Subject: Ignition temperature furnace for plastics

Hello,

We supply plastics laboratories, and need a bench furnace set that finds the lowest air temperature at which a plastic ignites, with a pilot flame and without one. It must follow ISO 871 and ASTM D1929. We expect to sell 180 sets a year.

The standards fix these sizes, in mm: furnace tube bore 100 ±5 and inner tube bore 75 ±2, both 240 ±20 long; inner tube 20 ±2 above the floor; lid opening 25 ±2; specimen pan 40 ±2 across and 15 ±2 deep, its bottom 185 ±2 below the pilot tube's lower edge; air temperature measured 10 ±2 under the pan. Insulation must be more than 60 thick all round. Air rises through the inner tube at 25 mm/s, at any temperature from 150 to 450 °C, held within 2 °C. The pilot flame is set between 10 and 20 mm.

The operator opens the furnace for every 3 g specimen, so whatever he lifts off must weigh under 1.5 kg. Plastic drips and chars, and he must be able to clean the furnace floor without tools.

The set stands under an extraction hood, on a bench space 1,100 mm wide and 600 mm deep, hoses and leads included. It may weigh 35 kg in all, and the furnace must be easy to carry by hand. We want 450 °C within an hour of switching on, from a 220 V, 50 Hz, 10 A outlet. If the temperature control fails, the furnace must shut itself off and stay off.

Gas comes from 250 g butane cassette cartridges to JIS S 2148. Ours are 68 mm across the rims and 184 to 188 mm high to the flange. They are changed without tools.

The maker is a small sheet-metal and turning shop that builds by hand. It has no moulds or press tools, and must buy its ceramics ready shaped.

Regards

## Design

**What the brief settles**

1. **Air.** 25 mm/s through a 75 mm bore is 25 × 4,418 mm² = 6.6 L/min of hot air. Measured cold, that is 6.6 × 293/423 = 4.6 L/min at 150 °C and 6.6 × 293/723 = 2.7 L/min at 450 °C. An 8 L/min diaphragm pump and a 0.6 to 6 L/min flowmeter cover both ends.

2. **Heat.** The furnace tube with its winding (1.55 kg) and the inner tube (0.35 kg) take about 1.9 kJ/K, or 820 kJ for a rise of 430 K. At 1,000 W that is 14 minutes, before the insulation takes its share. The set draws 1,020 W, or 4.6 A. A 2,200 W winding would take the whole outlet.

**Three units on one bench**

3. Furnace, control box and gas stand are separate. One common cabinet would put instruments beside a furnace and make one load of the whole set, about 28 kg; the furnace alone is about 19 kg.

4. The gas stand stands on the control box, screwed to its roof. Furnace and box take 960 mm of width. Beside them, the stand's 114 mm base would bring that to 1,074 mm and leave only 26 mm to set it apart from them.

**Air that arrives hot**

5. Air blown in under the pan would have no heated length before it. Instead, a tube of 3 mm bore enters the top of the 10 mm gap between the two tubes at a tangent. The air circles down the hot wall, passes between three blocks under the inner tube, and rises past the pan. The gap's area is 2,827 mm², so the hot air sinks at about 39 mm/s and spends about 5 s there.

6. The furnace tube is porous mullite, 238 mm long, with the winding in cement on its outside. It stands loose in a groove of the floor board. The inner tube is mullite as well, 80 × 2.5 mm and 237 mm long, with its three ceramic blocks cemented on. The shop could saw a steel tube and weld the blocks to it, which ASTM D1929 allows, but ISO 871 asks for ceramic. Heated by 430 K the tube grows 0.5 mm, and it ends 3.5 mm below the lid board.

**Insulation against weight**

7. Mineral wool fills the 350 mm jacket, 111 mm thick. Its 17 L weigh 2.2 kg. Insulating firebrick at about 600 kg/m³ would weigh 10 kg and take the set to 36 kg.

8. The lid stays thin: 21.5 mm of board, 38.5 mm at its spigot. Board 60 mm thick throughout, with a band to suit, would add about 0.7 kg to a lid of 0.9 kg and break the 1.5 kg limit. The lid alone can't stop the heat loss at the top.

9. The caps are screwed to the jacket. Air tube and heater thermocouple lie in open slots, so the top cap lifts off past them. Two bow handles are sized for 200 N each, twice the furnace's weight together.

**Changing a specimen, cleaning the floor**

10. A 40 mm pan can't pass a 25 mm opening, so the pan hangs from the lid and comes out with it. The lowest thermocouple clears the collar after 167 mm of lift. A coned spigot finds the inner tube from 6 mm aside. The specimen thermocouple slides 20 mm up to free the pan and 8 mm down onto a thin specimen.

11. A tapered plug closes the floor. Its cover hangs by keyholes on three thumb screws; the operator eases them, turns the cover 15°, lowers it and draws it out. Plug and cover are 74 mm high, and the legs give 82 mm.

**A furnace that shuts itself off**

12. Three instruments show specimen, air and winding temperature; the third pulses the heater's solid-state relay. That relay can fail closed, so a separate cut-out reads a second junction at the winding, opens at 700 °C and stays open until the power is switched off. The air and winding alarms also drop a safety relay. It would pull in again as the furnace cools, so both alarms latch until the power is switched off.

**A very small flame**

13. I estimate that a 20 mm flame needs an opening of only 0.0015 mm². Round the edge of a plain 2 mm needle that is a gap of 0.0015/(π × 2) = 0.0002 mm, which no thread can set. So the needle's point fits tight in an acetal seat, and gas passes only through a 60° notch that deepens at 8°. With a 0.5 mm pitch, 580° of knob exposes a notch 0.051 mm deep, and 500° one of 0.036 mm.

14. An O-ring behind the point shuts the gas off, squeezed 0.25 of its 1 mm. A shoulder stops the needle before the ring is crushed. A 0.06 mm restrictor limits the gas to about 8 g/h, or 100 W.

15. The cartridge stands in a recess, 0.2 mm clear a side. The valve's riser drops onto its neck, and a thumb screw bears on a 5° wedge flat, which stops it lifting and takes up cartridges from 184 to 188 mm.

**Making 180 sets a year without moulds**

- Furnace shell, collar, lid and housing: 304 sheet, 1.5 mm, laser-cut, then rolled or folded and TIG-welded. Holes in rolled walls stay small. Boards go in after welding. The lid's rest is rolled from the same sheet and left open, with a 3 mm arm welded on.
- Base plate: 4 mm, so that it takes M4 threads in its own thickness.
- Box: mild steel sheet, powder-coated, with 0.2 mm a side left for the coat.
- Bezels: routed from ABS plate, with round inside corners.
- Gas stand: laser-cut plate and bent tube, welded. Its riser guide is tapped and reamed after welding, which would distort it.
- Valve: turned brass, brazed, then nickel-plated, except for its plain brass adapter. The needle is 303 stainless steel, its point ground after notching.
- Pan: spun, with a sloped wall and a rounded corner.

**Bought**

Shaped boards, furnace tube with winding, inner tube and its blocks, plug, wool, hose clips, handles, grips, knob, flowmeter, pump, instruments, relays, connectors, thermocouples, restrictor, seals and fasteners.

**Order of assembly**

1. Weld band to base plate; screw on the legs; fit floor board and jacket.
2. Stand the wound tube in its groove, pack the wool, lay the top ring.
3. Lay heater thermocouple and air tube in their slots; screw on the top cap.
4. Cement the blocks to the inner tube. Fit terminals, plug, inner tube, gasket and collar, then the housing with its flowmeter.
5. Build the lid, gauge the pan's depth and lower the lid. Fix its rest to the base plate with two thumb screws.
6. Fill the box and its front panel. Connect the rear panel from above with the roof off, then close the box.
7. Build the valve, screw the gas stand to the box, stand the cartridge in, lock the valve down, connect hoses and plugs, clip the gas hose at both ends; test earth and gas tightness.

**Check against the brief**

- Tubes: met; bores 100 and 75 mm, lengths 238 and 237 mm, inner tube 20 mm up.
- Lid opening and pan: met; 25 mm, and 40 × 15 mm.
- Pan 185 mm below the pilot, air thermocouple 10 mm under it: met. At 450 °C the pan's rod grows by up to 170 × 0.000017 × 430 = 1.2 mm of the 2 mm allowed, so the pan must be gauged to within 0.8 mm when cold.
- Insulation over 60 mm: met at the sides (111 mm) and by the floor board (61 mm). Missed at the top (ring 25 mm, lid from 21.5 mm, collar 56.5 mm sideways, less at their recesses), along the air tube's channel in the top ring, which is open as far as the jacket, under the tube's groove and over the screws' tips (57 mm) and over the terminal space (23 mm). The floor board must be 65 mm thick and the terminals must leave it; the channel must be packed with wool; top ring, collar and lid spigot must grow until no way out is under 60 mm, with lid weight, pan position and the thermocouples' bends under the spigot worked out again.
- ISO 871: met on the inner tube's material, which is ceramic. ASTM D1929 names propane for the pilot flame; whether butane is accepted is to be checked. The pilot nozzle's 0.8 mm jet must be compared with the pilot bore in both standards, and the nozzle left off if that is too narrow: its spigot, 1.9 mm across, leaves little to drill out, and the tube behind it has a 2 mm bore.
- Air speed: the flowmeter covers the range; leakage round the plug, which has a gap of about 0.85 mm all round, is to be tested. Within 2 °C, and 450 °C in an hour: to be tested.
- Flame of 10 to 20 mm: to be tested. A notch cut 0.05 mm too deep moves the settings by 0.05/tan 8° = 0.36 mm, or 256°. The smallest flame then falls at 500 − 256 = 244°, after the shut-off ring opens at 180°; a notch made 0.02 mm deeper would bring it to about 140°, before the ring opens. Cut 0.05 mm too shallow, the notch puts the 20 mm flame at 580 + 256 = 836°. The 1.4 mm of full-width point leaves the seat at 1,008°; a point 0.2 mm shorter would leave it at 864°, hardly later than that flame.
- Lifted weight: met by estimate, 0.9 kg. A spigot 40 mm longer and 73 mm across adds 0.17 L of board at 0.6 kg/L, or 0.1 kg. The lid comes off hot, so it has a rest of its own: a steel wall 150 mm across, its top 180 mm above the bench, which keeps the lowest thermocouple 13 mm off the bench. A quarter of the wall is left open, to let the pan out. Standing loose, the rest could be pushed over, so two thumb screws hold its arm to the furnace's base plate.
- Cleaning and cartridge change without tools: met. The plug's thumb screws sit under the furnace, so it must cool first.
- Bench space: met by the three units; 960 mm wide, about 515 mm deep with leads. The lid is 165 mm across and only 140 mm of width is left, so its rest stands in the front corner beside the round furnace. With the lid on it, the set takes 1,088 mm of width and about 586 mm of depth, out of 1,100 and 600 mm. The mains lead isn't in the model yet; it must turn within the 108 mm that the heater's cord takes behind the box. Led round the front of the furnace, the gas hose needs about 0.60 m of its 0.92 m, and the lid's thermocouple leads 0.62 m of their 0.87 m.
- Mass: met by estimate, 28 kg of the 35 kg allowed; to be weighed.
- Carrying by hand: met, with two handles for a furnace of about 19 kg. Lid and collar lie loose, and the lid's rest comes off without tools; all three are carried separately.
- Shut-off after a control fault: provided for by the cut-out and the latching alarms; to be tested.
- Cartridges: met from 184 to 188 mm; other heights are not provided for.
- The gas hose has a clip at both ends; only pushed over its barbs, it could work loose in use.
- The gas stand is held to the box's roof by three screws. With a full cartridge it weighs about 2 kg and, standing loose, would resist only 20 N × 45 mm = 0.9 N·m; a harder turn of the knob would tip it. The screws go in from above, and must come out before the roof does.

The model that follows doesn't have the thicker insulation yet, and this holds up its release.

design.py (build123d, millimetres) builds the pieces and their assembly, and ends with product, the parts list, where each made piece names the folder of its shop programs. Its other words: bodies: what moves as one, the first standing still; joins: how the copies of a body hold; joints: a tree, each at 0 in the pose drawn; after: joints that move first; holds_by: the pair that keeps a setting, or hand, or load; loose: taken away before the rest moves; stops: copies that meet at the end of a range; cables: drawn only; order: each copy with the way it comes from, and how far; show: about six seconds of the product at work; gas: the working gas of a hot-air engine; comes_out: pulls right out; yearly: how many are made in a year; spec: the ratings, loads, sizes and flows of such a product. Part 1 of 3:

FILE: design.py
"""Hot-air ignition temperature tester for plastics (ISO 871, ASTM D1929): furnace, control box and butane stand."""
from math import asin, cos, degrees, radians, sin, sqrt, tan

from build123d import *


SHEET, PLATE, BEND_R = 1.5, 4, 1.5
BEND = BEND_R + SHEET
CLEAR = {3: 3.4, 4: 4.5, 6: 6.6}  # clearance holes by thread
PILOT = {2.9: 2.3, 3.5: 2.7, 4.2: 3.3}  # pilot holes by tapping screw

# Furnace shell
FURNACE_TURN = 5
JACKET_D, SHELL_H, BAND_H = 350, 300, 20
CAP_D = JACKET_D + 0.6
BAND_D = CAP_D + 2 * SHEET
CAP_SCREWS = (45, 135, 225, 315)
LEG, LEG_CORNER, LEG_H, LEG_R, LEG_TURN = 25, 2, 78, 163, 10
LEG_PLATE_L, LEG_PLATE_W = 44, 40
LEG_SCREWS = [(-23, -12), (-23, 12)]  # from the leg's middle
HANDLE_X, HANDLE_PITCH, HANDLE_H = 129, 128, 43
HANDLE_HOLES = [(i * HANDLE_X, j * HANDLE_PITCH / 2) for i in (-1, 1) for j in (-1, 1)]
BASE_Z = LEG_H + PLATE
JACKET_Z, TOP_Z = BASE_Z + PLATE, BASE_Z + SHELL_H
JACKET_H = TOP_Z - SHEET - JACKET_Z
CAP_SCREW_Z = (BASE_Z + BAND_H / 2, TOP_Z - BAND_H / 2)

# Furnace core, to ISO 871 and ASTM D1929
BOARD_D, BOARD_PLAY, FLOOR_H, RING_H = 345, 1, 61, 25
TUBE_BORE, TUBE_D, TUBE_H, TUBE_SEAT = 100, 110, 238, 4  # stands loose in a groove of the floor
HEATER_D, HEATER_H, HEATER_RISE = 118, 200, 4
TAILS = [(-8, 5), (8, HEATER_H - 5)]  # the winding's ends, across and up
INNER_D, INNER_WALL, INNER_H, INNER_RISE = 80, 2.5, 237, 20
SPACER_T, SPACER_H, SPACER_R = 5, 30, 48.5
PLUG_D, PLUG_RISE, PLUG_TAPER, PLUG_SPIGOT = 70, 6, 5, 20  # short enough to come out between the legs
PLUG_COVER_D, PLUG_COVER_T, PLUG_SCREW_R, KEYHOLE_D, KEYHOLE_TURN = 116, 3, 46, 13, 15
TAB_TURN, TAB_REACH, TAB_W, TAB_H = 145, 205, 25, 25  # the cover's handle, behind the furnace
WELL_TURN, WELL_X, WELL_L, WELL_W, WELL_H = 55, 108, 100, 100, 38  # room for the terminals in the floor
HATCH_X, HATCH, HATCH_COVER = 112, (72, 48), (98, 72)
HATCH_SCREWS = [(HATCH_X + i * 41, j * 30) for i in (-1, 1) for j in (-1, 1)]
GLAND_AT, BLOCK_AT, EARTH_AT, GLAND_HOLE = (132, 0), (96, 0), (108, 42), 16.5
AIR_TURN, AIR_Y, AIR_Z, LEAD_Y = -8, 45, 370, 33  # the air enters the gap between the tubes at a tangent
AIR_D, AIR_WALL, AIR_BEND, AIR_RISER_X = 5, 1, 10, 258
AIR_MOUTH_X, AIR_HOLE_D = 10, 5.4  # the air tube slides in the furnace tube's wall as it grows
RIM_SLOTS = [(AIR_Y, 7), (LEAD_Y, 3)]  # place and width; open slots, so that the cap lifts off past air tube and thermocouple
FLOOR_Z = JACKET_Z + FLOOR_H
TUBE_Z = FLOOR_Z - TUBE_SEAT
RING_Z = TOP_Z - SHEET - RING_H
PROBE_X = sqrt((HEATER_D / 2) ** 2 - LEAD_Y**2)
PROBE_L, PROBE_BORE, PROBE_END = 100, 2, 200  # its tip slides into a well half way down the winding, its pot stays outside the jacket
PROBE_Z = FLOOR_Z + HEATER_RISE + HEATER_H - PROBE_L - AIR_Z
HEATER_SENSOR = [(PROBE_X, LEAD_Y, PROBE_Z), (PROBE_X, LEAD_Y, 0), (PROBE_END, LEAD_Y, 0)]

# Collar and lid
DISC_H, COLLAR_D, LID_D = 23, 200, 165
OPENING, SPIGOT_H, GASKET_T, PACKING_T, PACKING_H, FELT_GIVE = 25, 8, 3.5, 3.5, 6, 1.5
LID_SPIGOT_H, LID_CONE = 17, (5, 9)  # the cone finds the inner tube from 6 aside
GRIP_Y, GRIP_L, GRIP_H, GRIP_D, GRIP_DROOP = 58, 70, 33, 20, 6
SLEEVE_D, SLEEVE_L, WASHER_D, WASHER_T = 10, 15, 18, 1.6  # the grips' screws clamp steel, and carry the board on washers
HOLDER_BLOCK, HOLDER_BLOCK_X, CLAMP_Z = (26, 20, 18), -31, 13
PILOT_BLOCK, PILOT_BLOCK_X = (16, 20, 16), 21.5
BLOCK_SCREWS = [(-39, -6), (-39, 6), (PILOT_BLOCK_X, -6), (PILOT_BLOCK_X, 6)]
BLOCK_TAP, BLOCK_DRILL = 6, 8
PILOT_D, PILOT_WALL, PILOT_L, PILOT_X, PILOT_Z = 5, 1.5, 110, 12, 8
NOZZLE_L, NOZZLE_SPIGOT, JET = 4, 3, 0.8
GAS_NECK, GAS_BARB_L = 4, 6  # barb and neck for hose of 4 mm bore
BRAZE_GAP = 0.05
ROD_D, ROD_X, ROD_BEND, ROD_PROUD, HOOP_R, HOOP_ARC = 2, -26, 4, 22, 19.5, 320
PAN_D, PAN_H, PAN_T, PAN_SLOPE, PAN_R, PAN_DROP = 40, 15.6, 0.6, 15, 1.5, 185
SENSOR_Y, SENSOR_D, SENSOR_HOLE, SENSOR_SLOT, TIES = 5, 1, 1.6, 6, (-70, -150)
SLIDER_D, SLIDER_BORE, SLIDER_L, SLIDER_Z, SLIDER_FLAT = 4, 1.2, 46, -20, 0.5
SENSOR_DROP, SENSOR_LIFT = 8, 20  # the specimen thermocouple goes down on a thin specimen, and up to let the pan out
COLLAR_Z = TUBE_Z + TUBE_H + GASKET_T  # the collar's weight bears on the tube's rim, clear of the top plate
LID_Z = COLLAR_Z + 2 * DISC_H  # the lid's top
PAN_Z = PILOT_Z - PILOT_D / 2 - PAN_DROP
HOOP_Z = PAN_Z + PAN_H - (PAN_D / 2 + ROD_D / 2 / cos(radians(PAN_SLOPE)) - HOOP_R) / tan(radians(PAN_SLOPE))
ROD_TURN = degrees(asin(HOOP_R / -ROD_X))
ROD_RUN = sqrt(ROD_X**2 - HOOP_R**2)
SPECIMEN_SENSOR = [(0, 0, PAN_Z + 12), (0, 0, PAN_Z + 50), (ROD_X, SENSOR_Y, -80), (ROD_X, SENSOR_Y, 38), (-33, SENSOR_Y, 52)]
TIED_Y = -(ROD_D + SENSOR_D) / 2
AIR_SENSOR = [(0, 0, PAN_Z - 10), (ROD_X, TIED_Y, PAN_Z - 10), (ROD_X, TIED_Y, -62), (ROD_X, -SENSOR_Y, -44), (ROD_X, -SENSOR_Y, 28), (-46, -SENSOR_Y, 50)]
SENSOR_POT = 12
REST_TURN, REST_R, REST_D, REST_H, REST_LIFT = 210.7, 283, 150, 179, 1  # the lid's rest, in the front corner of the bench and just clear of it
REST_ARM_X, REST_ARM_W, REST_ARM_T, REST_SCREWS = 146, 40, 3, [(158, -12), (158, 12)]  # from the furnace's middle

# Side housing and flowmeter
HOUSING_L, HOUSING_W, HOUSING_H, HOUSING_Z = 103.5, 90, 185, 224.5
ARCH_R, ARCH_X, LIP = 42, 4, 17
SADDLE_REACH = 4
HOUSING_SCREWS = (-72, -54, 54, 72)
COVER_SCREWS = [(j * 34, z) for j in (-1, 1) for z in (-76, -16, 76)]
METER_X, METER_Z, METER_W, METER_H, METER_T, METER_END = 80, -6, 32, 163, 22, 32
METER_PORT, METER_STUB, FLOAT_RISE = 65, 24, 80
GROMMET_HOLE = 16
BULKHEAD_HEX, BULKHEAD_HEAD = 11, 4
BULKHEAD_D, BULKHEAD_THREAD, BULKHEAD_SOCKET = 8, 8, 3.5
BARB_NECK, BARB_NECK_L, BARB_D, BARB_TIP, BARB_L = 6, 8, 6.8, 5.4, 14  # for hose of 6 mm bore
AIR_DROP = AIR_Z - HOUSING_Z - HOUSING_H / 2 - BULKHEAD_HEAD + BULKHEAD_SOCKET
LEAD_HOLE, HOSE_HOLE, SLEEVE_HOLE = (33, 25), (79, -2), (89, 28)

# Control box
BOX_AT, BOX_W, BOX_H, BOX_D, BOX_R = (595, -74, 0), 360, 168, 300, 10
BEZEL_T, BEZEL_LIP, BEZEL_RIM, BEZEL_ROUND, WINDOW_CHAMFER = 20, 10, 14, 3, 1
WINDOW_R = 3
CASE_W, CASE_H, CASE_R, CASE_PLAY, CASE_SEAM = 355, 163, 6, 0.5, 0.6
FOOT_D, FOOT_H, FOOT_SEAT = 20, 15, 4.2
FEET = [(i * 145, j * 117) for i in (-1, 1) for j in (-1, 1)]
CASE_Z, CASE_L = FOOT_H + CASE_H / 2, BOX_D - 2 * BEZEL_LIP
COAT = 0.2  # room for the powder coat, a side
PANEL_W, PANEL_H = CASE_W - 2 * (SHEET + COAT), CASE_H - 4
FLANGE_L, FLANGE_W, CASE_SCREW_IN, CASE_SCREW_Z = 28, 144, 19, 40
BEZEL_SCREWS, BEZEL_PILOT_L = [(i * 120, j * 75) for i in (-1, 1) for j in (-1, 1)], 8.5
COLUMN, ROW, LOW_ROW, BUTTON_PITCH = 111, 35, -38, 51
CONTROLLERS = [(k * COLUMN, ROW) for k in (-1, 0, 1)]
BUTTONS = [(k * BUTTON_PITCH - COLUMN, LOW_ROW) for k in range(4)]  # power, heat, start, stop
TIMER_AT = (COLUMN, LOW_ROW)
CONTROLLER, TIMER = (72, 36, 4), (48, 48, 12)
CONTROLLER_CUT, CONTROLLER_DEPTH = (68, 33), 75  # IEC 61554 cut-out
TIMER_CUT, TIMER_DEPTH = (45, 45), 85  # IEC 61554 cut-out
BUTTON_D, BUTTON_H, CAP_DIA = 29.5, 11, 23
BUTTON_HOLE, BUTTON_DEPTH, BUTTON_TRAVEL = 22.5, 45, 4  # IEC 60947-5-1 hole
TERMINAL_PITCH, CLAMP_L = 7, 10
LEGEND_T, LONG_LEGEND, SHORT_LEGEND = 0.5, (40, 10), (30, 10)
LONG_LEGENDS = [(x, y + 26) for x, y in CONTROLLERS]
SHORT_LEGENDS = [(x, y + 30) for x, y in BUTTONS] + [(COLUMN, LOW_ROW + 33)]
REAR_HOSE, REAR_JACK, REAR_SOCKET, REAR_EARTH = (140, -55), (76, -52), (50, -10), (-65, -45)
JACK, JACK_T, JACK_PITCH, JACK_SCREW_PITCH, SENSOR_PLUG = (56, 18, 20), 2, 14, 68, (8, 16, 20)  # for miniature thermocouple plugs
SOCKET_THREAD, SOCKET_DEPTH, SOCKET_H, SOCKET_NOSE, HEATER_PLUG_L, COUPLING_D, COUPLING_L = 20, 22, 3, 9, 45, 12, 26
INLET_AT, INLET_CUT, INLET_PITCH = (-120, -20), (27.7, 32.2), 40  # IEC 60320 C14, with room for the coat
VENT, VENT_PITCH = (40, 4), 10
PUMP_AT, SINK_AT, STRIP_AT, SAFETY_AT, SHELL_EARTH = (-140, 30), (20, 70), (100, 15), (-68, 70), (100, 70)  # from the middle of the floor
CUTOUT_AT, FRONT_EARTH, STUD_FLANGE = (-77, 12), (55, -3), 1
SAFETY, SAFETY_PITCH, SAFETY_FLANGE = (50, 34, 30), 60, 2
PUMP, SINK, RELAY, STRIP = (56, 90, 55), (70, 50, 36), (60, 45, 23), (56, 22, 8)
MOUNT_PITCH, RELAY_PITCH, STRIP_PITCH, POLE_PITCH = 36, 47.6, 46, 11

# Butane stand
STAND_AT = (503, 12, CASE_Z + CASE_H / 2)
STAND_R, STAND_T, TAIL_X, TAIL_W = 57, 10, 83, 90
STAND_SCREWS, STAND_WEB = [(-45, 0), (66, -32), (66, 32)], 4  # into the box's roof, with their heads sunk in the base
STAND_ROUND, RECESS_D, RECESS_H = 1.5, 68.4, 1.5  # the recess holds the cartridge's foot
POST_X, POST_D, POST_BEND_Z, POST_BEND, POST_LEAN = 62, 16, 146, 70, 45
POST_WALL, POST_HOLE, POST_FOOT = 3, 16.3, 1
FORK_Z, FORK_T, FORK_W, FORK_X, FORK_PLAY = 130, 8, 46, 79, 0.3
HEAD_Z, HEAD_T, HEAD_W, HEAD_X, HOOK_X, HOOK_L = 207, 3, 28, 40, -27, 11
GATE_W, GATE_TURN = 6, 130  # the cartridge's stem comes in through this slot, from behind
CAN_D, CAN_RIM, CAN_H, CAN_DOME, CAN_FLANGE, CAN_CUP = 66, 68, 165, 17, 42, 6
CAN_BOSS, CAN_BOSS_H = 10.7, 3.5  # JIS S 2148 cartridge boss
STEM_D, STEM_L = 4, 4.5  # JIS S 2148 cartridge stem, pressed in by 1.5
GUIDE_D, GUIDE_TOP_D, GUIDE_H, GUIDE_RIM = 21, 16, 8, 6
GUIDE_BORE, GUIDE_SCREW_Z = 14, 3.5

# Needle valve, along its own axis from the riser toward the knob
VALVE_Z, VALVE_TILT = 243.5, 6
BODY_D, BODY_HEX, BODY_END, BODY_CONE, BODY_HEX_END, BODY_TOP = 12, 21, -44, -23, -31, 21
CHAMBER_D, CHAMBER_END, PASSAGE_D, PASSAGE_END, THROAT_D, CROSS_D = 7, -2.5, 4, -10.5, 2.5, 3
SEAT_D, SEAT_L, SEAT_END, SEAT_PRESS, SEAT_BORE, SEAT_LEAD, SEAT_NOSE = 4, 4.25, -7.5, 0.06, 2, 0.4, (0.3, 0.8)  # the soft seat
PORT_D, PORT_L, PORT_TAP, PORT_DRILL, FINE, RELIEF = 10, 12, 13.5, 15.5, 1, 2  # M10x1 ports
PORT_SEAL_D, PORT_LEAD_D, PORT_LEAD = 11.1, 11.8, 0.6  # seat of the O-ring in a port's mouth, and its lead-in
ADAPTER_L, NIPPLE_L, SEAL_L, CONNECTOR_L = 23, 8, 4, 22
NIPPLE_THREAD, CONNECTOR_TAP, ORIFICE = 8, 9.5, 0.06
BONNET_HEX, BONNET_L, BONNET_COLLAR, BONNET_WAIST = 13, 13, 2, 12
BONNET_D, BONNET_THREAD, BONNET_TAP, BODY_TAP, BODY_DRILL = 9, 11, 12, 12.5, 14
NEEDLE_D, NEEDLE_PITCH, KNOB_AT, KNOB_D, KNOB_HUB, KNOB_H = 5, 0.5, 43, 47, 11, 23
# The seat grips the plain point all round, and the gas passes through a V notch in the point that deepens toward the tip:
# it opens at about 320 degrees of the knob, and gives a 10 mm flame at 500 and a 20 mm flame at 580
TIP_L, TIP_TIGHT, TIP_LEAD, LEAD_ANGLE, NOTCH_ANGLE, NOTCH_SLOPE = 1.6, 0.44, 0.2, 30, 60, 8
SHUT_BORE, SHUT_CORD, SHUT_NECK = 1.5, 1, 1.6  # the O-ring behind the point shuts on the seat's face, squeezed by a quarter at the needle's stop
STOP_D, PISTON_D, PISTON_L, NEEDLE_TURNS = 5, 6.9, 6.5, 4.4
SHANK_D, KNOB_FLAT, KNOB_FLAT_L = 4, 0.5, 10
GROOVE_D, GROOVE_W, GROOVE_LAND, NECK_D, KNOB_BORE = 4.6, 2, 1, 4.2, 12
RISER_D, RISER_FOOT_D, RISER_FOOT_L, RISER_CONE = 9, 13.9, 21, 2
WEDGE_Z, WEDGE_ANGLE = 5, 5  # the flat for the thumb screw deepens upward, so the riser can neither lift nor turn; for cartridges 184 to 188 high
SOCKET_D, SOCKET_GROOVE, SOCKET_CONE, SOCKET_LAND, SPIGOT_L = 4.2, 6.4, 1, 0.6, 2.5
CUP_D, CUP_H = 11, 1.5  # fits over the cartridge's boss, and keeps knocks off its stem
BOSS_D, BOSS_TOP_D, BOSS_H, BOSS_RIM, RIB_L, RIB_T = 13, 8, 9.5, 4, 20, 3
CHAMFER = 1
POINT = tan(radians(31))  # rise of a drill's point for each millimetre of radius
SEAT_Z = SEAT_END + SEAT_L - SEAT_LEAD  # the metering edge
TIP_Z = SEAT_Z - TIP_L
NOTCH_Z, SHUT_Z = SEAT_Z - TIP_TIGHT, CHAMBER_END - SHUT_CORD  # where the notch runs out, and where the ring's neck begins
SEAT_MOUTH = SEAT_BORE / 2 + SEAT_LEAD * tan(radians(LEAD_ANGLE))
NEEDLE_POINT = [(SEAT_BORE / 2 - TIP_LEAD * tan(radians(LEAD_ANGLE)), TIP_Z), (SEAT_BORE / 2, TIP_Z + TIP_LEAD), (SEAT_BORE / 2, SHUT_Z)]
PISTON_TOP = BODY_TOP - BONNET_THREAD - NEEDLE_TURNS * NEEDLE_PITCH
BOSS_Z = BODY_D / 2 / cos(radians(VALVE_TILT)) + RISER_D / 2 * tan(radians(VALVE_TILT))  # from the valve's axis
CAN_Z = STAND_T - RECESS_H
RISER_Z = CAN_Z + CAN_H + CAN_DOME + CAN_CUP + CAN_BOSS_H - CUP_H  # the riser stands on the cartridge's boss, which sets the stem's stroke
GROOVE_Z = CUP_H + SOCKET_CONE + SOCKET_LAND
RISER_L = VALVE_Z - RISER_Z - CHAMBER_D / 2

THUMBS, THUMB_TIP = {3: (11, 5.7), 4: (12, 7.6)}, 3  # GB/T 834 heads, across and high

UP = (Align.CENTER, Align.CENTER, Align.MIN)
DOWN = (Align.CENTER, Align.CENTER, Align.MAX)
CUT = Mode.SUBTRACT
FLIP = Rot(180, 0, 0)


# Shared shapes
def radial(angle, radius, z):
    """A place on a round wall, its z pointing outward."""
    return Rot(0, 0, angle) * Pos(radius, 0, z) * Rot(0, 90, 0)


def turned_about(angle, x, y):
    point = Vector(x, y).rotate(Axis.Z, angle)
    return point.X, point.Y


def disc(d, height, bore=0, holes=()):
    """A disc or ring on z = 0; holes are (x, y, diameter)."""
    with BuildPart() as part:
        with BuildSketch():
            Circle(d / 2)
            for x, y, hole in [(0, 0, bore), *holes] if bore else holes:
                with Locations((x, y)):
                    Circle(hole / 2, mode=CUT)
        extrude(amount=height)
    return part.part


def shell(d, height, holes=(), slots=()):
    """A rolled and welded wall; holes are (angle, height, diameter), upright slots (angle, height, length, width)."""
    with BuildPart() as part:
        add(disc(d, height, d - 2 * SHEET))
        for angle, z, hole in holes:
            with Locations(radial(angle, d / 2, z)):
                Cylinder(hole / 2, 4 * SHEET, mode=CUT)
        for angle, z, length, width in slots:
            with BuildSketch(radial(angle, d / 2, z)):
                SlotCenterToCenter(length, width)
            extrude(amount=2 * SHEET, both=True, mode=CUT)
    return part.part


def revolved(*points):
    """A solid of revolution from (radius, z) corners."""
    with BuildPart() as part:
        with BuildSketch(Plane.XZ):
            Polygon(*points, align=None)
        revolve(axis=Axis.Z)
    return part.part


def hexagon(across, height, z=0):
    with BuildPart() as part:
        with BuildSketch(Plane.XY.offset(z)):
            RegularPolygon(across / 2, 6, major_radius=False)
        extrude(amount=height)
    return part.part


def drilled(d, depth):
    """What a drill takes away below z = 0, with its point."""
    return revolved((0, 0), (d / 2, 0), (d / 2, -depth), (0, -depth - d / 2 * POINT))


def tapped(d, pitch, thread, depth):
    with BuildPart() as part:
        add(drilled(d - pitch, depth))
        Cylinder(d / 2, thread, align=DOWN)
    return part.part


def flange(start, outward, up, width, leg, radius=BEND_R, t=SHEET):
    """A square bend and its leg; start is the middle of the line where the bend begins, on the sheet's outside."""
    plane = Plane(start, x_dir=outward, z_dir=Vector(outward).cross(Vector(up)))
    outer = radius + t
    with BuildPart() as part:
        with BuildSketch(plane):
            with Locations((0, outer)):
                Circle(outer)
                Circle(radius, mode=CUT)
            Rectangle(outer, outer, align=Align.MIN, mode=Mode.INTERSECT)
            with Locations((radius, outer)):
                Rectangle(t, leg - outer, align=Align.MIN)
        extrude(amount=width / 2, both=True)
    return part.part

def swept(path, d, bore=0):
    with BuildPart() as part:
        with BuildSketch(Plane(path @ 0, z_dir=path % 0)):
            Circle(d / 2)
            if bore:
                Circle(bore / 2, mode=CUT)
        sweep(path=path)
    return part.part


# Furnace shell
def rim_angle(y):
    """Where a line at y beside the air tube's axis crosses the rim."""
    return AIR_TURN + degrees(asin(2 * y / CAP_D))


JACKET_HOLES = [(a, z - JACKET_Z, PILOT[4.2]) for a in CAP_SCREWS for z in CAP_SCREW_Z]
JACKET_HOLES += [(0, HOUSING_Z + z - JACKET_Z, PILOT[4.2]) for z in HOUSING_SCREWS]
JACKET_SLOTS = [(rim_angle(y), JACKET_H, 2 * (TOP_Z - SHEET - AIR_Z), width) for y, width in RIM_SLOTS]
BAND_HOLES = [(a, BAND_H / 2, CLEAR[4]) for a in CAP_SCREWS]
BAND_SLOTS = [(rim_angle(y), 0, 2 * (AIR_Z - TOP_Z + BAND_H), width) for y, width in RIM_SLOTS]
LEG_TAPS = [turned_about(LEG_TURN + 90 * k, LEG_R + x, y) for k in range(4) for x, y in LEG_SCREWS]
PLUG_TAPS = [turned_about(TAB_TURN + 60 + 120 * k, PLUG_SCREW_R, 0) for k in range(3)]
HATCH_TAPS = [turned_about(WELL_TURN, *p) for p in HATCH_SCREWS]
REST_TAPS = [turned_about(REST_TURN, *p) for p in REST_SCREWS]
BASE_TAPS = LEG_TAPS + PLUG_TAPS + HATCH_TAPS + REST_TAPS


def make_jacket():
    return shell(JACKET_D, JACKET_H, JACKET_HOLES, JACKET_SLOTS)


def make_bottom_band():
    return shell(BAND_D, BAND_H, BAND_HOLES)


def make_top_band():
    return shell(BAND_D, BAND_H, BAND_HOLES, BAND_SLOTS)

def make_base_plate():
    with BuildPart() as base:
        add(disc(CAP_D, PLATE, PLUG_D + 4, [(*turned_about(WELL_TURN, *EARTH_AT), CLEAR[4]), *[(*p, 4) for p in BASE_TAPS]]))
        with BuildSketch(Rot(0, 0, WELL_TURN) * Pos(HATCH_X, 0)):
            RectangleRounded(*HATCH, 5)
        extrude(amount=PLATE, mode=CUT)
    return base.part


def make_terminal_cover():
    """Carries terminal block and cord, and is let down on the slack of the winding's tails."""
    with BuildPart() as cover:
        with BuildSketch():
            with Locations((HATCH_X, 0)):
                RectangleRounded(*HATCH_COVER, 5)
            for places, d in ((HATCH_SCREWS, CLEAR[4]), ([GLAND_AT], GLAND_HOLE), ([BLOCK_AT], 3)):
                with Locations(*places):
                    Circle(d / 2, mode=CUT)
        extrude(amount=-PLATE)
    return cover.part


def make_top_plate():
    return disc(CAP_D, SHEET, TUBE_D + 4, [(*p, CLEAR[6]) for p in HANDLE_HOLES])


def make_plug_cover():
    """Hangs by keyholes on three thumb screws; its handle turns it free, lowers it and draws it out with the plug."""
    flat = TAB_REACH - 2 * PLUG_COVER_T
    with BuildPart() as cover:
        with BuildSketch():
            Circle(PLUG_COVER_D / 2)
            Rectangle(flat, TAB_W, align=(Align.MIN, Align.CENTER))
            Circle(PLUG_SPIGOT / 2 + 0.3, mode=CUT)
            with PolarLocations(0, 3, 60):
                SlotArc(Edge.make_circle(PLUG_SCREW_R, end_angle=KEYHOLE_TURN, start_angle=0), CLEAR[4], mode=CUT)
            with PolarLocations(PLUG_SCREW_R, 3, 60 + KEYHOLE_TURN):
                Circle(KEYHOLE_D / 2, mode=CUT)
        extrude(amount=PLUG_COVER_T)
        add(flange((flat, 0, 0), (1, 0, 0), (0, 0, 1), TAB_W, TAB_H, PLUG_COVER_T, PLUG_COVER_T))
    return cover.part


def make_leg():
    with BuildPart() as leg:
        with BuildSketch():
            RectangleRounded(LEG, LEG, LEG_CORNER)
            RectangleRounded(LEG - 2 * SHEET, LEG - 2 * SHEET, LEG_CORNER - SHEET, mode=CUT)
        extrude(amount=LEG_H)
    return leg.part


def make_leg_plate():
    with BuildPart() as plate:
        with BuildSketch():
            with Locations(((LEG - LEG_PLATE_L) / 2, 0)):
                RectangleRounded(LEG_PLATE_L, LEG_PLATE_W, 2)
            with Locations(*LEG_SCREWS):
                Circle(CLEAR[4] / 2, mode=CUT)
        extrude(amount=PLATE)
    return plate.part


def make_handle():
    half = HANDLE_PITCH / 2
    with BuildPart() as handle:
        with BuildLine():
            FilletPolyline((0, -half, 0), (0, -half, HANDLE_H), (0, half, HANDLE_H), (0, half, 0), radius=14)
        with BuildSketch():
            with Locations((0, -half)):
                RectangleRounded(20, 12, 5)
        sweep()
        with GridLocations(0, HANDLE_PITCH, 1, 2):
            Cylinder(3, 13, align=UP, mode=CUT)
    return handle.part


# Furnace core
def make_floor():
    with BuildPart() as floor:
        add(disc(BOARD_D, FLOOR_H, holes=[(*turned_about(WELL_TURN, HEATER_D / 2 + 4, y), 6) for y, _ in TAILS]))
        Cone(PLUG_D / 2 + 0.5, PLUG_D / 2 + 0.5 - FLOOR_H * tan(radians(PLUG_TAPER)), FLOOR_H, align=UP, mode=CUT)
        with Locations((0, 0, FLOOR_H - TUBE_SEAT)):
            add(disc(TUBE_D + BOARD_PLAY, TUBE_SEAT, TUBE_BORE - BOARD_PLAY), mode=CUT)
        with Locations(Rot(0, 0, WELL_TURN) * Pos(WELL_X, 0)):
            Box(WELL_L, WELL_W, WELL_H, align=UP, mode=CUT)
        with Locations(*[radial(a, BOARD_D / 2, CAP_SCREW_Z[0] - JACKET_Z) for a in CAP_SCREWS]):
            Cylinder(4, 16, mode=CUT)
        with Locations(*LEG_TAPS, *PLUG_TAPS, *REST_TAPS):
            Cylinder(3, 4, align=UP, mode=CUT)  # room for the screws' tips
    return floor.part


def make_top_ring():
    with BuildPart() as ring:
        add(disc(BOARD_D, RING_H, TUBE_D + 3, [(*turned_about(AIR_TURN, PROBE_X, LEAD_Y), 12)]))
        with Locations(Rot(0, 0, AIR_TURN) * Pos(BOARD_D / 4, (AIR_Y + LEAD_Y) / 2, AIR_Z - RING_Z - 4)):
            Box(BOARD_D / 2, 22, RING_H, align=UP, mode=CUT)  # channel for the air tube and the thermocouple
        with Locations(*[(*p, RING_H) for p in HANDLE_HOLES]):
            Hole(7, 5)
        with Locations(*[radial(a, BOARD_D / 2, CAP_SCREW_Z[1] - RING_Z) for a in CAP_SCREWS]):
            Cylinder(4, 16, mode=CUT)
    return ring.part


def make_wool():
    with BuildPart() as wool:
        add(disc(BOARD_D + BOARD_PLAY, RING_Z - FLOOR_Z, HEATER_D + 5))
        with Locations(Rot(0, 0, WELL_TURN) * Pos(HEATER_D / 2, 0)):
            Box(24, 26, RING_Z - FLOOR_Z, align=UP, mode=CUT)  # room for the winding's tails
        with Locations(*[radial(0, BOARD_D / 2, HOUSING_Z + z - FLOOR_Z) for z in HOUSING_SCREWS]):
            Cylinder(4, 16, mode=CUT)
    return wool.part


def make_furnace_tube():
    with BuildPart() as tube:
        add(disc(TUBE_D, TUBE_H, TUBE_BORE))
        with Locations(Rot(0, 0, AIR_TURN) * Pos(0, AIR_Y, AIR_Z - TUBE_Z) * Rot(0, 90, 0)):
            Cylinder(AIR_HOLE_D / 2, TUBE_D, align=UP, mode=CUT)
    return tube.part


def make_heater():
    with BuildPart() as heater:
        add(disc(HEATER_D, HEATER_H, TUBE_D + 0.1))
        with Locations(*[Rot(0, 0, WELL_TURN) * Pos(HEATER_D / 2 + 1, y, z) * Rot(0, 90, 0) for y, z in TAILS]):
            Cylinder(1, 6)
        with Locations((*turned_about(AIR_TURN, PROBE_X, LEAD_Y), HEATER_H)):
            Cylinder(2.4, PROBE_L + 3, align=DOWN)  # well of the thermocouple
            Hole(PROBE_BORE / 2, PROBE_L)
    return heater.part


def make_inner_tube():
    return disc(INNER_D, INNER_H, INNER_D - 2 * INNER_WALL)


def make_spacer():
    foot, seat = PLUG_D / 2 + 1, INNER_D / 2
    with BuildPart() as spacer:
        with BuildSketch():
            Polygon((foot, 0), (SPACER_R, 0), (SPACER_R, SPACER_H), (seat, SPACER_H), (seat, INNER_RISE), (foot, INNER_RISE), align=None)
        extrude(amount=SPACER_T)
    return spacer.part


def make_plug():
    height = FLOOR_Z + PLUG_RISE - BASE_Z
    with BuildPart() as plug:
        Cone(PLUG_D / 2, PLUG_D / 2 - height * tan(radians(PLUG_TAPER)), height, align=UP)
        fillet(plug.edges().sort_by(Axis.Z)[-1], PLUG_RISE)
        Cylinder(PLUG_SPIGOT / 2, PLUG_COVER_T, align=DOWN)
    return plug.part


def air_path():
    corner = (AIR_RISER_X, AIR_Y, 0)
    return Wire(FilletPolyline((AIR_MOUTH_X, AIR_Y, 0), corner, (*corner[:2], -AIR_DROP), radius=AIR_BEND).edges())


def make_air_tube():
    return swept(air_path(), AIR_D, AIR_D - 2 * AIR_WALL)


def make_terminal_block():
    with BuildPart() as block:
        Box(20, 24, 16, align=UP)
        with Locations((0, 0, 16)):
            CounterBoreHole(CLEAR[3] / 2, 3.2, 11)
            with GridLocations(11, 15, 2, 2):
                Hole(2.5, 4)  # wells of the clamp screws
    return block.part


# Collar and lid
def make_gasket():
    return disc(TUBE_D + 2, GASKET_T + FELT_GIVE, TUBE_BORE)


def make_packing():
    """Closes the top of the gap round the inner tube."""
    return disc(INNER_D + 2 * PACKING_T, PACKING_H, INNER_D - 2 * FELT_GIVE)


def make_collar_band():
    return shell(COLLAR_D, DISC_H)


def make_collar_plate():
    return disc(COLLAR_D - 2 * SHEET, SHEET, INNER_D + 2)


def make_collar_core():
    with BuildPart() as core:
        Cylinder(COLLAR_D / 2 - SHEET - BOARD_PLAY, DISC_H - SHEET, align=UP)
        Cylinder(TUBE_BORE / 2 - 1.2, SPIGOT_H, align=DOWN)
        with Locations((0, 0, DISC_H - SHEET)):
            CounterBoreHole(INNER_D / 2 + BOARD_PLAY, INNER_D / 2 + PACKING_T, PACKING_H)
    return core.part


def make_lid_band():
    return shell(LID_D, DISC_H)


def make_lid_plate():
    holes = [(0, j * GRIP_Y, CLEAR[6]) for j in (-1, 1)] + [(*p, CLEAR[3]) for p in BLOCK_SCREWS]
    with BuildPart() as plate:
        add(disc(LID_D - 2 * SHEET, SHEET, OPENING, holes))
        with BuildSketch():
            with Locations((ROD_X, 0)):
                SlotCenterToCenter(2 * SENSOR_Y, SENSOR_SLOT, rotation=90)
        extrude(amount=SHEET, mode=CUT)
    return plate.part


def make_lid_core():
    height, spigot = DISC_H - SHEET, INNER_D / 2 - INNER_WALL - BOARD_PLAY
    with BuildPart() as core:
        Cylinder(LID_D / 2 - SHEET - BOARD_PLAY, height, align=UP)
        add(revolved((0, 0), (spigot, 0), (spigot, LID_CONE[1] - LID_SPIGOT_H), (spigot - LID_CONE[0], -LID_SPIGOT_H), (0, -LID_SPIGOT_H)))
        Hole(OPENING / 2)
        with Locations(*[Pos(0, j * GRIP_Y) * FLIP for j in (-1, 1)]):
            CounterBoreHole(SLEEVE_D / 2 + 0.5, WASHER_D / 2 + BOARD_PLAY, height - SLEEVE_L)
        with Locations(*[(*p, height) for p in BLOCK_SCREWS]):
            Hole(3.5, 3)
        with BuildSketch():
            with Locations((ROD_X, 0)):
                SlotCenterToCenter(2 * SENSOR_Y, SENSOR_SLOT, rotation=90)
        extrude(amount=height, both=True, mode=CUT)
    return core.part


def make_grip():
    with BuildPart() as grip:
        with BuildLine(Plane.XZ) as bow:
            ThreePointArc((1 - GRIP_L / 2, GRIP_H - GRIP_DROOP), (0, GRIP_H), (GRIP_L / 2 - 1, GRIP_H - GRIP_DROOP))
        with BuildSketch(Plane(bow.line @ 0, x_dir=(0, 1, 0), z_dir=bow.line % 0)):
            RectangleRounded(GRIP_D + 2, 9, 4)
        sweep()
        fillet([e for f in grip.faces().filter_by(GeomType.PLANE).filter_by(lambda f: abs(f.center().X) > GRIP_L / 3) for e in f.edges()], 2.5)
        Cone(GRIP_D / 2 - 0.5, GRIP_D / 2 + 0.5, GRIP_H - 1, align=UP)
        Cylinder(3, 13, align=UP, mode=CUT)
    return grip.part


HOLDER_HOLES = [(-SENSOR_Y, SENSOR_HOLE), (0, ROD_D + 0.1), (SENSOR_Y, SLIDER_D + 0.1)]
SLIDER_FLAT_L, SLIDER_FLAT_Z = SENSOR_LIFT + SENSOR_DROP + 3, CLAMP_Z - SLIDER_Z + (SENSOR_DROP - SENSOR_LIFT) / 2


def make_holder_block():
    length, width, height = HOLDER_BLOCK
    with BuildPart() as block:
        with Locations((HOLDER_BLOCK_X, 0)):
            Box(*HOLDER_BLOCK, align=UP)
        for y, d in HOLDER_HOLES:
            with Locations((ROD_X, y, height)):
                Hole(d / 2)
        with Locations(*[Pos(ROD_X, 0) * radial(a, width / 2, CLAMP_Z) for a in (-90, 90)]):
            Hole(1.5, width / 2 - SENSOR_Y)
        with Locations(radial(0, HOLDER_BLOCK_X + length / 2, CLAMP_Z)):
            Hole(1.5, HOLDER_BLOCK_X + length / 2 - ROD_X)
        with Locations(*[Pos(*p) * FLIP for p in BLOCK_SCREWS[:2]]):
            add(tapped(3, 0.5, BLOCK_TAP, BLOCK_DRILL), mode=CUT)
    return block.part


def make_pilot_block():
    height = PILOT_BLOCK[2]
    with BuildPart() as block:
        with Locations((PILOT_BLOCK_X, 0)):
            Box(*PILOT_BLOCK, align=UP)
        with Locations(radial(0, PILOT_BLOCK_X, PILOT_Z)):
            Hole(PILOT_D / 2 + 0.05)
        with Locations((PILOT_BLOCK_X, 0, height)):
            Hole(1.5, height - PILOT_Z)
        with Locations(*[Pos(*p) * FLIP for p in BLOCK_SCREWS[2:]]):
            add(tapped(3, 0.5, BLOCK_TAP, BLOCK_DRILL), mode=CUT)
    return block.part


def make_pilot_tube():
    bore, r, neck, barb = PILOT_D / 2 - PILOT_WALL, PILOT_D / 2, GAS_NECK / 2, PILOT_L - GAS_BARB_L
    return revolved((bore, 0), (r, 0), (r, barb - GAS_BARB_L), (neck, barb - GAS_BARB_L), (neck, barb), (r, barb), (neck, PILOT_L), (bore, PILOT_L))


def make_nozzle():
    spigot = PILOT_D / 2 - PILOT_WALL - BRAZE_GAP
    return revolved((JET / 2, -NOZZLE_L), (PILOT_D / 2, -NOZZLE_L), (PILOT_D / 2, 0), (spigot, 0), (spigot, NOZZLE_SPIGOT), (JET / 2, NOZZLE_SPIGOT))


def make_holder():
    """The rod rises from the origin; its hoop lies in z = 0."""
    with BuildLine() as path:
        FilletPolyline((0, 0, ROD_PROUD - HOOP_Z), (0, 0, 0), (ROD_RUN, 0, 0), radius=ROD_BEND)
        JernArc((ROD_RUN, 0), (1, 0), HOOP_R, -HOOP_ARC)
    return swept(Wire(path.edges()), ROD_D)


def make_pan():
    slope = radians(PAN_SLOPE)
    with BuildPart() as pan:
        Cone(PAN_D / 2 - PAN_H * tan(slope), PAN_D / 2, PAN_H, align=UP)
        fillet(pan.edges().sort_by(Axis.Z)[0], PAN_R + PAN_T)
        offset(amount=-PAN_T, openings=pan.faces().sort_by(Axis.Z)[-1])
    return pan.part


def sensor_end(points):
    return Location(Plane(points[-1], z_dir=Vector(points[-1]) - Vector(points[-2])))


def make_sensor(points, d=SENSOR_D):
    path = Wire(FilletPolyline(*points, radius=8).edges())
    with BuildPart() as sensor:
        add(swept(path, d))
        with Locations(sensor_end(points)):
            Cylinder(2.2, SENSOR_POT, align=UP)
    return sensor.part


def make_slider():
    """Brazed on the specimen thermocouple. The thumb screw bears on its flat, which keeps the tip over the pan and ends its travel."""
    with BuildPart() as slider:
        add(disc(SLIDER_D, SLIDER_L, SLIDER_BORE))
        with Locations((0, SLIDER_D / 2, SLIDER_FLAT_Z)):
            Box(SLIDER_D, 2 * SLIDER_FLAT, SLIDER_FLAT_L, mode=CUT)
    return slider.part


def make_tie():
    with BuildPart() as tie:
        with BuildSketch(Pos(0, -SENSOR_D / 2)):
            SlotCenterToCenter(SENSOR_D, ROD_D + 1.2, rotation=90)
            SlotCenterToCenter(SENSOR_D, ROD_D, rotation=90, mode=CUT)
        extrude(amount=1.2)
    return tie.part


def make_lid_rest():
    """The lid stands on it with the pan inside; the gap lets the pan out for a new specimen."""
    with BuildPart() as rest:
        add(shell(REST_D, REST_H))
        with BuildSketch():
            Polygon((0, 0), (REST_D, -REST_D), (REST_D, REST_D), align=None)
        extrude(amount=REST_H, mode=CUT)
    return rest.part


def make_rest_arm():
    """Drawn from the furnace's middle; it reaches under the base plate."""
    with BuildPart() as arm:
        with BuildSketch():
            with Locations((REST_ARM_X, 0)):
                Rectangle(REST_R - REST_D / 2 + 4 - REST_ARM_X, REST_ARM_W, align=(Align.MIN, Align.CENTER))
            with Locations((REST_R, 0)):
                Circle(REST_D / 2, mode=CUT)
            with Locations(*REST_SCREWS):
                Circle(CLEAR[4] / 2, mode=CUT)
        extrude(amount=REST_ARM_T)
    return arm.part


# Side housing: the origin is where it touches the jacket, at half its height
AIR_HOLE = tuple(Vector(turned_about(AIR_TURN, AIR_RISER_X, AIR_Y)) - Vector(JACKET_D / 2, 0))[:2]


def housing_wall(start, height):
    """An upright wall from x = start to the cover's lip, with the arch that keeps the jacket's heat off it."""
    with BuildPart() as wall:
        with BuildSketch(Plane.XZ):
            with Locations((start, 0)):
                Rectangle(HOUSING_L - BEND - start, height, align=(Align.MIN, Align.CENTER))
            SlotCenterToCenter(2 * ARCH_X, 2 * ARCH_R, mode=CUT)
        extrude(amount=-SHEET)
    return wall.part


def make_housing_front():
    y, z, flat = HOUSING_W / 2, HOUSING_H / 2, HOUSING_L - BEND
    with BuildPart() as front:
        with Locations((0, -y)):
            add(housing_wall(0, HOUSING_H - 2 * BEND))
        add(flange((flat, -y, 0), (1, 0, 0), (0, 1, 0), HOUSING_H - 2 * BEND - 4, LIP))
        for k in (-1, 1):
            add(flange((flat / 2, -y, k * (z - BEND)), (0, 0, k), (0, 1, 0), flat, HOUSING_W))
            with Locations(((HOUSING_L - SADDLE_REACH) / 2, BEND / 2, k * (z - SHEET / 2))):
                Box(HOUSING_L + SADDLE_REACH, HOUSING_W - BEND, SHEET)  # roof and floor reach out to the cover
        with Locations((-JACKET_D / 2, 0)):
            Cylinder(JACKET_D / 2, HOUSING_H, mode=CUT)  # and sit on the jacket as saddles
        with Locations(*[Pos(METER_X, -y, METER_Z + k * METER_PORT) * Rot(90, 0, 0) for k in (-1, 1)]):
            Hole(6.25, SHEET)
        with Locations(*[Pos(HOUSING_L, v, w) * Rot(0, 90, 0) for v, w in COVER_SCREWS[:3]]):
            Hole(PILOT[2.9] / 2, SHEET)
        with Locations((*LEAD_HOLE, z), (*HOSE_HOLE, SHEET - z), (*SLEEVE_HOLE, SHEET - z)):
            Hole(GROMMET_HOLE / 2, SHEET)
        with Locations((*AIR_HOLE, z)):
            Hole(BULKHEAD_D / 2 + 0.5, SHEET)
    return front.part

def make_housing_back():
    y, height = HOUSING_W / 2, HOUSING_H - 2 * SHEET
    foot = height / 2 - ARCH_R
    with BuildPart() as back:
        with Locations((0, y - SHEET)):
            add(housing_wall(BEND, height))
        add(flange((HOUSING_L - BEND, y, 0), (1, 0, 0), (0, -1, 0), height, LIP))
        for k in (-1, 1):
            add(flange((BEND, y, k * (ARCH_R + foot / 2)), (-1, 0, 0), (0, -1, 0), foot, HOUSING_W - BEND))
        with Locations(*[radial(0, SHEET, z) for z in HOUSING_SCREWS]):
            Hole(CLEAR[4] / 2, SHEET)
        with Locations(*[Pos(HOUSING_L, v, w) * Rot(0, 90, 0) for v, w in COVER_SCREWS[3:]]):
            Hole(PILOT[2.9] / 2, SHEET)
    return back.part


def make_housing_cover():
    with BuildPart() as cover:
        with BuildSketch():
            RectangleRounded(HOUSING_W, HOUSING_H, 2)
            with Locations(*COVER_SCREWS):
                Circle(CLEAR[3] / 2, mode=CUT)
        extrude(amount=SHEET)
    return cover.part


def make_bulkhead():
    """Holds the air tube's end in the roof, and takes the hose from the flowmeter."""
    with BuildPart() as bulkhead:
        add(fitting(BULKHEAD_HEX, BULKHEAD_HEAD, BULKHEAD_D, BULKHEAD_THREAD))
        with Locations((0, 0, BULKHEAD_THREAD)):
            add(revolved((0, 0), (BARB_NECK / 2, 0), (BARB_NECK / 2, BARB_NECK_L), (BARB_D / 2, BARB_NECK_L), (BARB_TIP / 2, BARB_L), (0, BARB_L)))
        Hole(AIR_D / 2 - AIR_WALL)
        with Locations(Pos(0, 0, -BULKHEAD_HEAD) * FLIP):
            Hole(AIR_D / 2 + BRAZE_GAP, BULKHEAD_SOCKET)
    return bulkhead.part


# Flowmeter: the panel is z = 0, y is up
GLASS_L = METER_H - 2 * METER_END


def make_meter_frame():
    with BuildPart() as frame:
        Box(METER_W, METER_H - 10, METER_T, align=UP)
        with Locations((0, 0, 2)):
            Box(METER_W - 5, METER_H, METER_T, align=UP, mode=CUT)
        with GridLocations(0, 2 * METER_PORT, 1, 2):
            Hole(6)
    return frame.part


def make_meter_ends():
    with BuildPart() as ends:
        with Locations(*[(0, k * (METER_H - METER_END) / 2, 2) for k in (-1, 1)]):
            Box(METER_W - 5, METER_END, METER_T - 2, align=UP)
        with GridLocations(0, METER_H - 5, 1, 2):
            Box(METER_W, 5, METER_T, align=UP)
        with GridLocations(0, 2 * METER_PORT, 1, 2):
            add(revolved((0, 2), (6, 2), (6, -10), (3.5, -10), (4, -METER_STUB + 5), (3, -METER_STUB), (0, -METER_STUB)))
            with Locations((0, 0, METER_T / 2 + 2)):
                Cylinder(2, METER_T + METER_STUB, align=DOWN, mode=CUT)
        with Locations(Pos(0, 0, METER_T / 2) * Rot(90, 0, 0)):
            Cylinder(1.5, 2 * METER_PORT, mode=CUT)
        with Locations((0, -METER_PORT, METER_T)):
            Cylinder(9, 5, align=UP)
            Cylinder(2.5, 10, mode=CUT)
    return ends.part

def make_meter_glass():
    with BuildPart() as glass:
        with Locations((0, 0, METER_T)):
            Box(METER_W - 5, GLASS_L, 2, align=DOWN)  # window
            with Locations((3, 0)), GridLocations(0, FLOAT_RISE / 10, 1, 11):
                Box(8, 0.5, 0.6, mode=CUT)  # scale
        with Locations(Pos(0, 0, METER_T / 2) * Rot(-90, 0, 0)):
            Cylinder(5, GLASS_L)
            Cone(2.6, 3.2, GLASS_L, mode=CUT)
    return glass.part


def make_meter_knob():
    with BuildPart() as knob:
        with BuildSketch(Plane.XY.offset(8)):
            Circle(7.5)
            with PolarLocations(8, 12):
                Circle(1, mode=CUT)
        extrude(amount=12)
        with Locations((0, 0, 8)):
            Cylinder(2.5, 13, align=DOWN)
    return knob.part


# Control box. Panels: the face is z = 0, y is up. Shells: the outside of the floor or roof is z = 0
def make_bezel():
    with BuildPart() as bezel:
        with BuildSketch(Plane.XY.offset(BEZEL_LIP)):
            RectangleRounded(BOX_W, BOX_H, BOX_R)
        extrude(amount=-BEZEL_T)
        fillet(bezel.edges().group_by(Axis.Z)[-1], BEZEL_ROUND)
        with BuildSketch():
            RectangleRounded(BOX_W - 2 * BEZEL_RIM, BOX_H - 2 * BEZEL_RIM, WINDOW_R)
        extrude(amount=BEZEL_LIP, mode=CUT)
        chamfer(bezel.faces().sort_by(Axis.Z)[-1].inner_wires()[0].edges(), WINDOW_CHAMFER)
        with BuildSketch():
            RectangleRounded(CASE_W + 2 * CASE_PLAY, CASE_H + 2 * CASE_PLAY, CASE_R + SHEET + CASE_PLAY)
        extrude(amount=-BEZEL_T, mode=CUT)
        with Locations(*[Pos(*p) * FLIP for p in BEZEL_SCREWS]):
            Hole(PILOT[2.9] / 2, BEZEL_PILOT_L)
    return bezel.part


def panel():
    with BuildPart() as part:
        with BuildSketch():
            RectangleRounded(PANEL_W - 2 * BEND, PANEL_H, 4)
            with Locations(*BEZEL_SCREWS):
                Circle(CLEAR[3] / 2, mode=CUT)
        extrude(amount=-SHEET)
        for i in (-1, 1):
            add(flange((i * (PANEL_W / 2 - BEND), 0, 0), (i, 0, 0), (0, 0, -1), FLANGE_W, FLANGE_L))
        with Locations(*[Pos(0, j * CASE_SCREW_Z, -CASE_SCREW_IN) * Rot(0, 90, 0) for j in (-1, 1)]):
            Hole(PILOT[3.5] / 2)
    return part.part


def make_front_panel():
    with BuildPart() as front:
        add(panel())
        with BuildSketch():
            with Locations(*CONTROLLERS):
                Rectangle(*[size + 2 * COAT for size in CONTROLLER_CUT])
            with Locations(*BUTTONS):
                Circle(BUTTON_HOLE / 2)
            with Locations(TIMER_AT):
                Rectangle(*[size + 2 * COAT for size in TIMER_CUT])
        extrude(amount=-SHEET, mode=CUT)
    return front.part


JACK_SCREWS = [(REAR_JACK[0] + i * JACK_SCREW_PITCH / 2, REAR_JACK[1]) for i in (-1, 1)]


def make_rear_panel():
    with BuildPart() as rear:
        add(panel())
        with BuildSketch():
            with Locations(REAR_HOSE):
                Circle(COUPLING_D / 2 + COAT)
            with Locations(REAR_SOCKET):
                Circle(SOCKET_THREAD / 2 + COAT)
            with Locations(REAR_JACK):
                Rectangle(JACK[0] + 1, JACK[1] + 1)
            with Locations(*JACK_SCREWS):
                Circle(CLEAR[3] / 2)
            with Locations(REAR_EARTH):
                Circle(CLEAR[4] / 2)
            with Locations(INLET_AT):
                RectangleRounded(*INLET_CUT, 2)
                with GridLocations(INLET_PITCH, 0, 2, 1):
                    Circle(CLEAR[3] / 2)
            with Locations((0, ROW)), GridLocations(VENT_PITCH, 0, 13, 1):
                SlotOverall(*VENT, rotation=90)
        extrude(amount=-SHEET, mode=CUT)
    return rear.part


def half_shell():
    flat = CASE_W - 2 * (CASE_R + SHEET)
    with BuildPart() as half:
        Box(flat, CASE_L, SHEET, align=UP)
        for i in (-1, 1):
            add(flange((i * flat / 2, 0, 0), (i, 0, 0), (0, 0, 1), CASE_L, (CASE_H - CASE_SEAM) / 2, CASE_R))
        with Locations(*[Pos(0, j * (CASE_L / 2 - CASE_SCREW_IN), CASE_H / 2 - CASE_SCREW_Z) * Rot(0, 90, 0) for j in (-1, 1)]):
            Hole(CLEAR[4] / 2)
    return half.part


def make_upper_shell():
    """The roof, with pilot holes for the butane stand's screws."""
    with BuildPart() as roof:
        add(half_shell())
        with BuildSketch():
            with Locations(*[(STAND_AT[0] - BOX_AT[0] + x, BOX_AT[1] + BOX_D / 2 - STAND_AT[1] - y) for x, y in STAND_SCREWS]):
                Circle(PILOT[4.2] / 2)
        extrude(amount=SHEET, mode=CUT)
    return roof.part


MOUNTS = [(x + i * MOUNT_PITCH / 2, y) for x, y in (PUMP_AT, SINK_AT) for i in (-1, 1)]
STRIP_SCREWS = [(STRIP_AT[0] + i * STRIP_PITCH / 2, STRIP_AT[1]) for i in (-1, 1)]
SAFETY_SCREWS = [(SAFETY_AT[0] + i * SAFETY_PITCH / 2, SAFETY_AT[1]) for i in (-1, 1)] + [(CUTOUT_AT[0], CUTOUT_AT[1] + j * SAFETY_PITCH / 2) for j in (-1, 1)]


def make_lower_shell():
    with BuildPart() as half:
        add(half_shell())
        with BuildSketch():
            for places, d in ((FEET + MOUNTS + SAFETY_SCREWS, CLEAR[4]), (STRIP_SCREWS, CLEAR[3])):
                with Locations(*places):
                    Circle(d / 2)
            with GridLocations(VENT_PITCH, 0, 9, 1):
                SlotOverall(*VENT, rotation=90)
        extrude(amount=SHEET, mode=CUT)
    return half.part


def legend(size):
    with BuildPart() as plate:
        with BuildSketch():
            RectangleRounded(*size, 0.5)
        extrude(amount=LEGEND_T)
    return plate.part


def make_long_legend():
    return legend(LONG_LEGEND)


def make_short_legend():
    return legend(SHORT_LEGEND)


def instrument(front, cut, depth, terminals):
    with BuildPart() as case:
        Box(*front, align=UP)
        chamfer(case.edges().group_by(Axis.Z)[-1], 0.8)
        Box(cut[0] - 1, cut[1] - 1, depth, align=DOWN)
        with BuildSketch(Plane.YZ):  # barbs that the clamp snaps over
            Polygon((cut[1] / 2 - 0.1, -SHEET - CLAMP_L), (0.1 - cut[1] / 2, -SHEET - CLAMP_L), (0.5 - cut[1] / 2, -2 * CLAMP_L), (cut[1] / 2 - 0.5, -2 * CLAMP_L), align=None)
        extrude(amount=5, both=True)
        with Locations((0, 0, -depth)), GridLocations(TERMINAL_PITCH, 0, terminals, 1):
            Box(5, 6, 2, align=DOWN)
    return case.part


def make_clamp(cut):
    with BuildPart() as clamp:
        Box(cut[0] + 4, cut[1] + 3, CLAMP_L, align=DOWN)
        Box(cut[0] - 0.8, cut[1] - 1, CLAMP_L, align=DOWN, mode=CUT)
    return clamp.part


def make_digits(tall):
    bar, wide, step = 0.13 * tall, 0.58 * tall, 0.8 * tall
    with BuildPart() as digits:
        with BuildSketch():
            with GridLocations(step, 0, 4, 1):
                Rectangle(wide, tall)
            with GridLocations(step, (tall - bar) / 2, 4, 2):
                Rectangle(wide - 2 * bar, (tall - 3 * bar) / 2, mode=CUT)
        extrude(amount=0.2)
    return digits.part


def make_controller():
    with BuildPart() as controller:
        add(instrument(CONTROLLER, CONTROLLER_CUT, CONTROLLER_DEPTH, 8))
        with Locations((-3, 2, CONTROLLER[2])):
            Box(44, 16, 1, mode=CUT)  # window
        with Locations((0, -11, CONTROLLER[2])), GridLocations(14, 0, 4, 1):
            Cylinder(3.2, 1)  # keys
        with Locations((25, 1, CONTROLLER[2])), GridLocations(6, 7, 2, 2):
            Box(3, 1.6, 0.6)  # lamps
    return controller.part
